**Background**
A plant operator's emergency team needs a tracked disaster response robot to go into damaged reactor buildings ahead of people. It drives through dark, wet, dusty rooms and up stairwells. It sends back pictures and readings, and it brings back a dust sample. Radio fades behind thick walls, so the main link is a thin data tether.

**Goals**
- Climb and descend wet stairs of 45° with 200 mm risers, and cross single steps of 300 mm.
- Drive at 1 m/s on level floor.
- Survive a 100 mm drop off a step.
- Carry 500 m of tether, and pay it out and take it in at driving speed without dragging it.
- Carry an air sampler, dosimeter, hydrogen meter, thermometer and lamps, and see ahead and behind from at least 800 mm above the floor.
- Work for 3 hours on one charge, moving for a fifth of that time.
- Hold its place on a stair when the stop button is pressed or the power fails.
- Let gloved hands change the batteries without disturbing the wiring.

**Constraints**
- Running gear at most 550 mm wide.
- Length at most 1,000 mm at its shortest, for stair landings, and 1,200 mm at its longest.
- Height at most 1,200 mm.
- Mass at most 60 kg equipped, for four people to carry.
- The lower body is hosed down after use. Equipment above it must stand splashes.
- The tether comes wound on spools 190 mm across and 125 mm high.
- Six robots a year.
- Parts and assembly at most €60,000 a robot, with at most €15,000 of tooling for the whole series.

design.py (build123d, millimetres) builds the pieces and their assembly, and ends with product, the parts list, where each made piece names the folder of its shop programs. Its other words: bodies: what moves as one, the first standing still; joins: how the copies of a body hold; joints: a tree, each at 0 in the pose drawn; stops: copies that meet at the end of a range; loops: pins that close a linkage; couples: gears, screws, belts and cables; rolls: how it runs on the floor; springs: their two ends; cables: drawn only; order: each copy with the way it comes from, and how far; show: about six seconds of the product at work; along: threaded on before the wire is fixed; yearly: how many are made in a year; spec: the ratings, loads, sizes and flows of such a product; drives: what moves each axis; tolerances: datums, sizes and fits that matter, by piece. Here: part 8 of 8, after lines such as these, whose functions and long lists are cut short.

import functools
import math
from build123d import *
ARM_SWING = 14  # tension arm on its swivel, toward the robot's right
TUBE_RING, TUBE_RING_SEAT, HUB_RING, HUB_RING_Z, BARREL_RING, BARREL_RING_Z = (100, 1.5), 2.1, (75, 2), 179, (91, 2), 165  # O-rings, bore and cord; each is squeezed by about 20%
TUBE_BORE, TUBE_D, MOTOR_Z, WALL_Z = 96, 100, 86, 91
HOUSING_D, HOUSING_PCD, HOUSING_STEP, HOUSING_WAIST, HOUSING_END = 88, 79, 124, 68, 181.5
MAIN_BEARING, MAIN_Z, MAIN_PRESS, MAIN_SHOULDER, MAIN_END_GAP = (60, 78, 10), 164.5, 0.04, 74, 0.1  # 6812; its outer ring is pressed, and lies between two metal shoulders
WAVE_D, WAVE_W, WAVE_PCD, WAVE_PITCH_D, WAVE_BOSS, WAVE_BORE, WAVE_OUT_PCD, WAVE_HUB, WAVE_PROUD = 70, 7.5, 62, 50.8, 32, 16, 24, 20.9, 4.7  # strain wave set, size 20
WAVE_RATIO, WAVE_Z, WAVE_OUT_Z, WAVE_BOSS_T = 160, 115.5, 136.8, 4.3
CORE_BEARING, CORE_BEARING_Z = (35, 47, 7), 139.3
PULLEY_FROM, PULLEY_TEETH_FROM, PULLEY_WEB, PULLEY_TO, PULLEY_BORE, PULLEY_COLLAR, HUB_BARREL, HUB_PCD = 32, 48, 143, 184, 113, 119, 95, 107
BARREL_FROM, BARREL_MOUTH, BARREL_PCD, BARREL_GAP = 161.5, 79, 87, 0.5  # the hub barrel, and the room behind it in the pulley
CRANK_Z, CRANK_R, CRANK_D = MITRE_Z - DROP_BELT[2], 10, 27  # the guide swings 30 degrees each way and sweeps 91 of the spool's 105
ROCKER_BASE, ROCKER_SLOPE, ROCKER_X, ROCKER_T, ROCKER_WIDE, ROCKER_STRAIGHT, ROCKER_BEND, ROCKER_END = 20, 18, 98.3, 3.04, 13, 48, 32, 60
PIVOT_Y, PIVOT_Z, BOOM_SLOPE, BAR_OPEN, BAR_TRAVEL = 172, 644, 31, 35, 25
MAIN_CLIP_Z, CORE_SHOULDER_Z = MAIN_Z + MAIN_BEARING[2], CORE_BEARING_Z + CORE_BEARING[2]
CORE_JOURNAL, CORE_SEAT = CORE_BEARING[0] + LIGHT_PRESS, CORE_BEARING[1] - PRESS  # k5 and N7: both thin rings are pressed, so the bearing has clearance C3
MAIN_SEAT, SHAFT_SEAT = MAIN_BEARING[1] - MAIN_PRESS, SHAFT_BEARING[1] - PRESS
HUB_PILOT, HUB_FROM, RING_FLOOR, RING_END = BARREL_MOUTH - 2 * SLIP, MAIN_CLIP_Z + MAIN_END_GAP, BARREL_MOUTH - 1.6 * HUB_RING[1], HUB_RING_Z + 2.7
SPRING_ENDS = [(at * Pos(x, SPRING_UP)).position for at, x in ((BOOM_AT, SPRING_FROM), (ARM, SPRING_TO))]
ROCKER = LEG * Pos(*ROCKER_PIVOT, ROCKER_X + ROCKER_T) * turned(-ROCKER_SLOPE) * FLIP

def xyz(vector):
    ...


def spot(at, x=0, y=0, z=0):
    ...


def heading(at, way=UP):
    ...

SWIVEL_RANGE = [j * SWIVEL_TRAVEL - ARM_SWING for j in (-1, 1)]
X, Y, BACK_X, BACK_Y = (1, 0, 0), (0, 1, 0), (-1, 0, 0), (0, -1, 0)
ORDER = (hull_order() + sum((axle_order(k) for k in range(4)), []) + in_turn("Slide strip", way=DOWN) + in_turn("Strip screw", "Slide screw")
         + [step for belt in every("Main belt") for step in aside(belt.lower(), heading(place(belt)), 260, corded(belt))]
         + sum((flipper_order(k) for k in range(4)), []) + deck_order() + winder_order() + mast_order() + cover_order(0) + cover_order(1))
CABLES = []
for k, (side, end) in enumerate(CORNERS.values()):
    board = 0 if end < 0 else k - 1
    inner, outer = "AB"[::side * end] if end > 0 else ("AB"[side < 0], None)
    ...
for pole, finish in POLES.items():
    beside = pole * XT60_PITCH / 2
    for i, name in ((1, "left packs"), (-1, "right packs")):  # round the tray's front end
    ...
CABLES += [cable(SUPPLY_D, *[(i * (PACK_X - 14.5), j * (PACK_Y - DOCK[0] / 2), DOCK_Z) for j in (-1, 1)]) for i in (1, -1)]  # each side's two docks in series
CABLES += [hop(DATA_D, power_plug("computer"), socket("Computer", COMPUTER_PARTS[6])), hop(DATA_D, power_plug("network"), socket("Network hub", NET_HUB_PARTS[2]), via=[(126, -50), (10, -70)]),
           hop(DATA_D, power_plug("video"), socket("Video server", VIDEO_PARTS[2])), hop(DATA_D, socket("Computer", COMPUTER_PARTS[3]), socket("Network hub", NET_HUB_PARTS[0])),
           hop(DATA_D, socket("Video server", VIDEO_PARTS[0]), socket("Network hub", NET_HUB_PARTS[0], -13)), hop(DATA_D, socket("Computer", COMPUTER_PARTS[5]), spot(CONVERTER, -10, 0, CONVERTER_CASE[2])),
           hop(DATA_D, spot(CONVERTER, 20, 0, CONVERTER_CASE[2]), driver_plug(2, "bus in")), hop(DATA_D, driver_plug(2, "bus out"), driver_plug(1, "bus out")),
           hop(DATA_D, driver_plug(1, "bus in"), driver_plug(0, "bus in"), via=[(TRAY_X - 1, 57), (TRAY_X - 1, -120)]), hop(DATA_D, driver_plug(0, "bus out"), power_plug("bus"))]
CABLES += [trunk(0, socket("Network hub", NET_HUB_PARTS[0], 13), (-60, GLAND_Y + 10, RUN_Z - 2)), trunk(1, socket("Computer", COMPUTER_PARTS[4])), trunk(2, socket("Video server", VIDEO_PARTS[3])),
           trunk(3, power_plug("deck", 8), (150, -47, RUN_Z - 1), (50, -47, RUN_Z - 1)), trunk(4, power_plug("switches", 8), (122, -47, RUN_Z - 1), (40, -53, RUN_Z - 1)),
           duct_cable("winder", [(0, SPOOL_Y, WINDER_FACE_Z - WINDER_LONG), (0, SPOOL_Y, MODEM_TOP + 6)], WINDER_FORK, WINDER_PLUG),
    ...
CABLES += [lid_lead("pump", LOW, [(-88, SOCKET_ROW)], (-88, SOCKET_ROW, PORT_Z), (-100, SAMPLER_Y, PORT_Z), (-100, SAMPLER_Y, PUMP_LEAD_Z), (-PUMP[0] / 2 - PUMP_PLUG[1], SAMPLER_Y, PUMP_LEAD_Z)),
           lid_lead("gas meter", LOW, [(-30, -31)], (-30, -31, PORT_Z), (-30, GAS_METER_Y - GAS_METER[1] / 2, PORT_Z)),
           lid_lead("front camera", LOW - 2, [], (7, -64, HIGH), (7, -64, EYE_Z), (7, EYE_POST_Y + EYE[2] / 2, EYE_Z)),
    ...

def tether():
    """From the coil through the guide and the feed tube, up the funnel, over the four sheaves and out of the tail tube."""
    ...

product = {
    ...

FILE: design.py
    "loops": [{"between": ["guide", "crank"], "type": "slot", "at": spot(ROCKER, ROCKER_BASE + CRANK_R, 0, ROCKER_T / 2), "axis": heading(ROCKER), "along": heading(ROCKER, X)}],
    "stops": [{"joint": "tension arm", "at": 0, "between": ["Tension lever-1", "Root pin-2"]}, {"joint": "tension arm", "at": -BAR_TRAVEL, "between": ["Tip fork-1", "Tail block-1"]},
              *[{"joint": "swivel", "at": end, "between": ["Root block-1", "Swivel block-1"]} for end in SWIVEL_RANGE]],
    "springs": [{"copy": "Tension spring-1", "from": ["hull", xyz(SPRING_ENDS[0])], "to": ["tension arm", xyz(SPRING_ENDS[1])]}],
    "rolls": {"along": [0, -1, 0], "wheels": [["rear left pulley", "Drive pulley-1"], ["rear right pulley", "Drive pulley-2"]]},

    # Rails. Two series pairs of fused packs give 29.6 V, 11.4 Ah, each by its docks, fixed 4 mm2 leads and an XT60 plug, to the power board; the four packs are changed together.
    #   Motor rails, 29.6 V: each driver board in the hull has a 30 A fuse, a soft-starting switch, an XT60 plug and 4 mm2 leads of its own. The front one takes 12 A at the peak,
    #     the left and right ones 26 A, and 14 A on a stair. The one in the deck box has a 5 A fuse and switch, and hangs on the power trunk.
    #   12 V, 5 A, and 5 V, 3 A, from converters behind a 5 A fuse of their own, so that a blown motor fuse leaves computer and link alive; they cut out under 23 V.
    #     12 V: video server, and by the power trunk modem, small cameras, dial lamp and the deck's network switch, which feeds radio and wide-angle cameras.
    #     5 V: computer and network hub; the computer's USB feeds CAN converter and thermometer. Gas meter and dosimeter run on their own cells.
    #   Armed, 29.6 V, 2 A fuse: by the control trunk through the main switch, which also enables the converters, the arming toggle and the stop switch, and on along the CAN cable.
    #     It alone feeds the drivers' brake coils, gate supply and logic, and holds the motor rails' switches on. So the stop switch closes every spring brake,
    #     whatever the motors feed back; their current returns to the packs through the switches' body diodes.
    # Each flipper motor (6 A peak) and track motor (13.5 A rated, 19 A peak) has its phases on an MR30 plug (15 A, 30 A peak), and its open-collector Hall sensors and brake on a hall plug.
    # The sense plug takes a flipper's angle sensor, or a track motor's encoder and winding thermistor. All these plugs pass the cable ferrules.
    # The winder motor (3 A peak) hangs on channel B of the board in the deck box; its Hall sensors count the tether out, and the tension arm's potentiometer is on its sense plug.
    # Channel A switches the pump and the lamps, each on a half bridge with the third as their return, and its sense plug reads the gas meter.
    # Trunks: network, from the hull's hub to the deck's switch, on which the modem hangs too; USB (4 cores), video (5), power (4) and control (6), to the terminal block.
    # The CAN bus runs from the converter through all four driver boards; the terminating plug in the last one is left out
    # Each unit on deck and mast has a lead of its own, with an M12 plug on the deck box's lid.
    # The tether's inner end plugs into the modem.
    "cables": CABLES + [tether()],
    "order": ORDER,
    "tolerances": {"Hub barrel": {"general": "ISO 2768-mK", "datums": [[BARREL_PCD / 2, 0, PULLEY_TO], [BARREL_MOUTH / 2, 0, HUB_RING_Z]],
                                  "features": [{"at": [MAIN_SEAT / 2, 0, (MAIN_Z + MAIN_CLIP_Z) / 2], "size": "JS6"}, {"at": [MAIN_SHOULDER / 2 + 1, 0, MAIN_Z], "place": MAIN_END_GAP / 2}]},
                   "Pulley hub": {"general": "ISO 2768-mK", "datums": [[BARREL_PCD / 2, 0, PULLEY_TO], [HUB_PILOT / 2, 0, HUB_RING_Z - 1]],
                                  "features": [{"at": [MAIN_SHOULDER / 2 + 1, 0, HUB_FROM], "place": MAIN_END_GAP / 2}]},
                   "Absorber core": {"general": "ISO 2768-mK", "datums": [[WAVE_BOSS / 2, 0, WAVE_OUT_Z], [WAVE_BORE / 2, 0, WAVE_OUT_Z - 1]],
                                     "features": [{"at": [CORE_JOURNAL / 2, 0, (CORE_BEARING_Z + CORE_SHOULDER_Z) / 2], "size": [-0.008, 0.003]}]},  # 35 k5
                   "Reducer housing": {"general": "ISO 2768-mK", "datums": [[-HOUSING_D / 2 + 1, 0, WALL_Z], [-HOUSING_D / 2, 0, WALL_Z + 1]],
                                       "features": [{"at": [CORE_SEAT / 2, 0, (CORE_BEARING_Z + CORE_SHOULDER_Z) / 2], "size": "JS7"}]}},  # 47 N7
    "show": [{"move": {"front left flipper": 32, "front right flipper": 32, "roll": 250, "head": 360, "swivel": -ARM_SWING, "tension arm": -20}, "seconds": 2},
             {"move": {"front left flipper": -8, "front right flipper": -8, "rear left flipper": -14, "rear right flipper": -14, "roll": 500, "head": 720, "swivel": -40, "tension arm": -6}, "seconds": 2},
             {"move": {"front left flipper": 77, "front right flipper": 77, "rear left flipper": 70, "rear right flipper": 70, "roll": 650, "head": 1080, "swivel": 10, "tension arm": -15}, "seconds": 2}],
    "spec": {"grams": 54000, "volts": 29.6, "run_hours": 3},
}
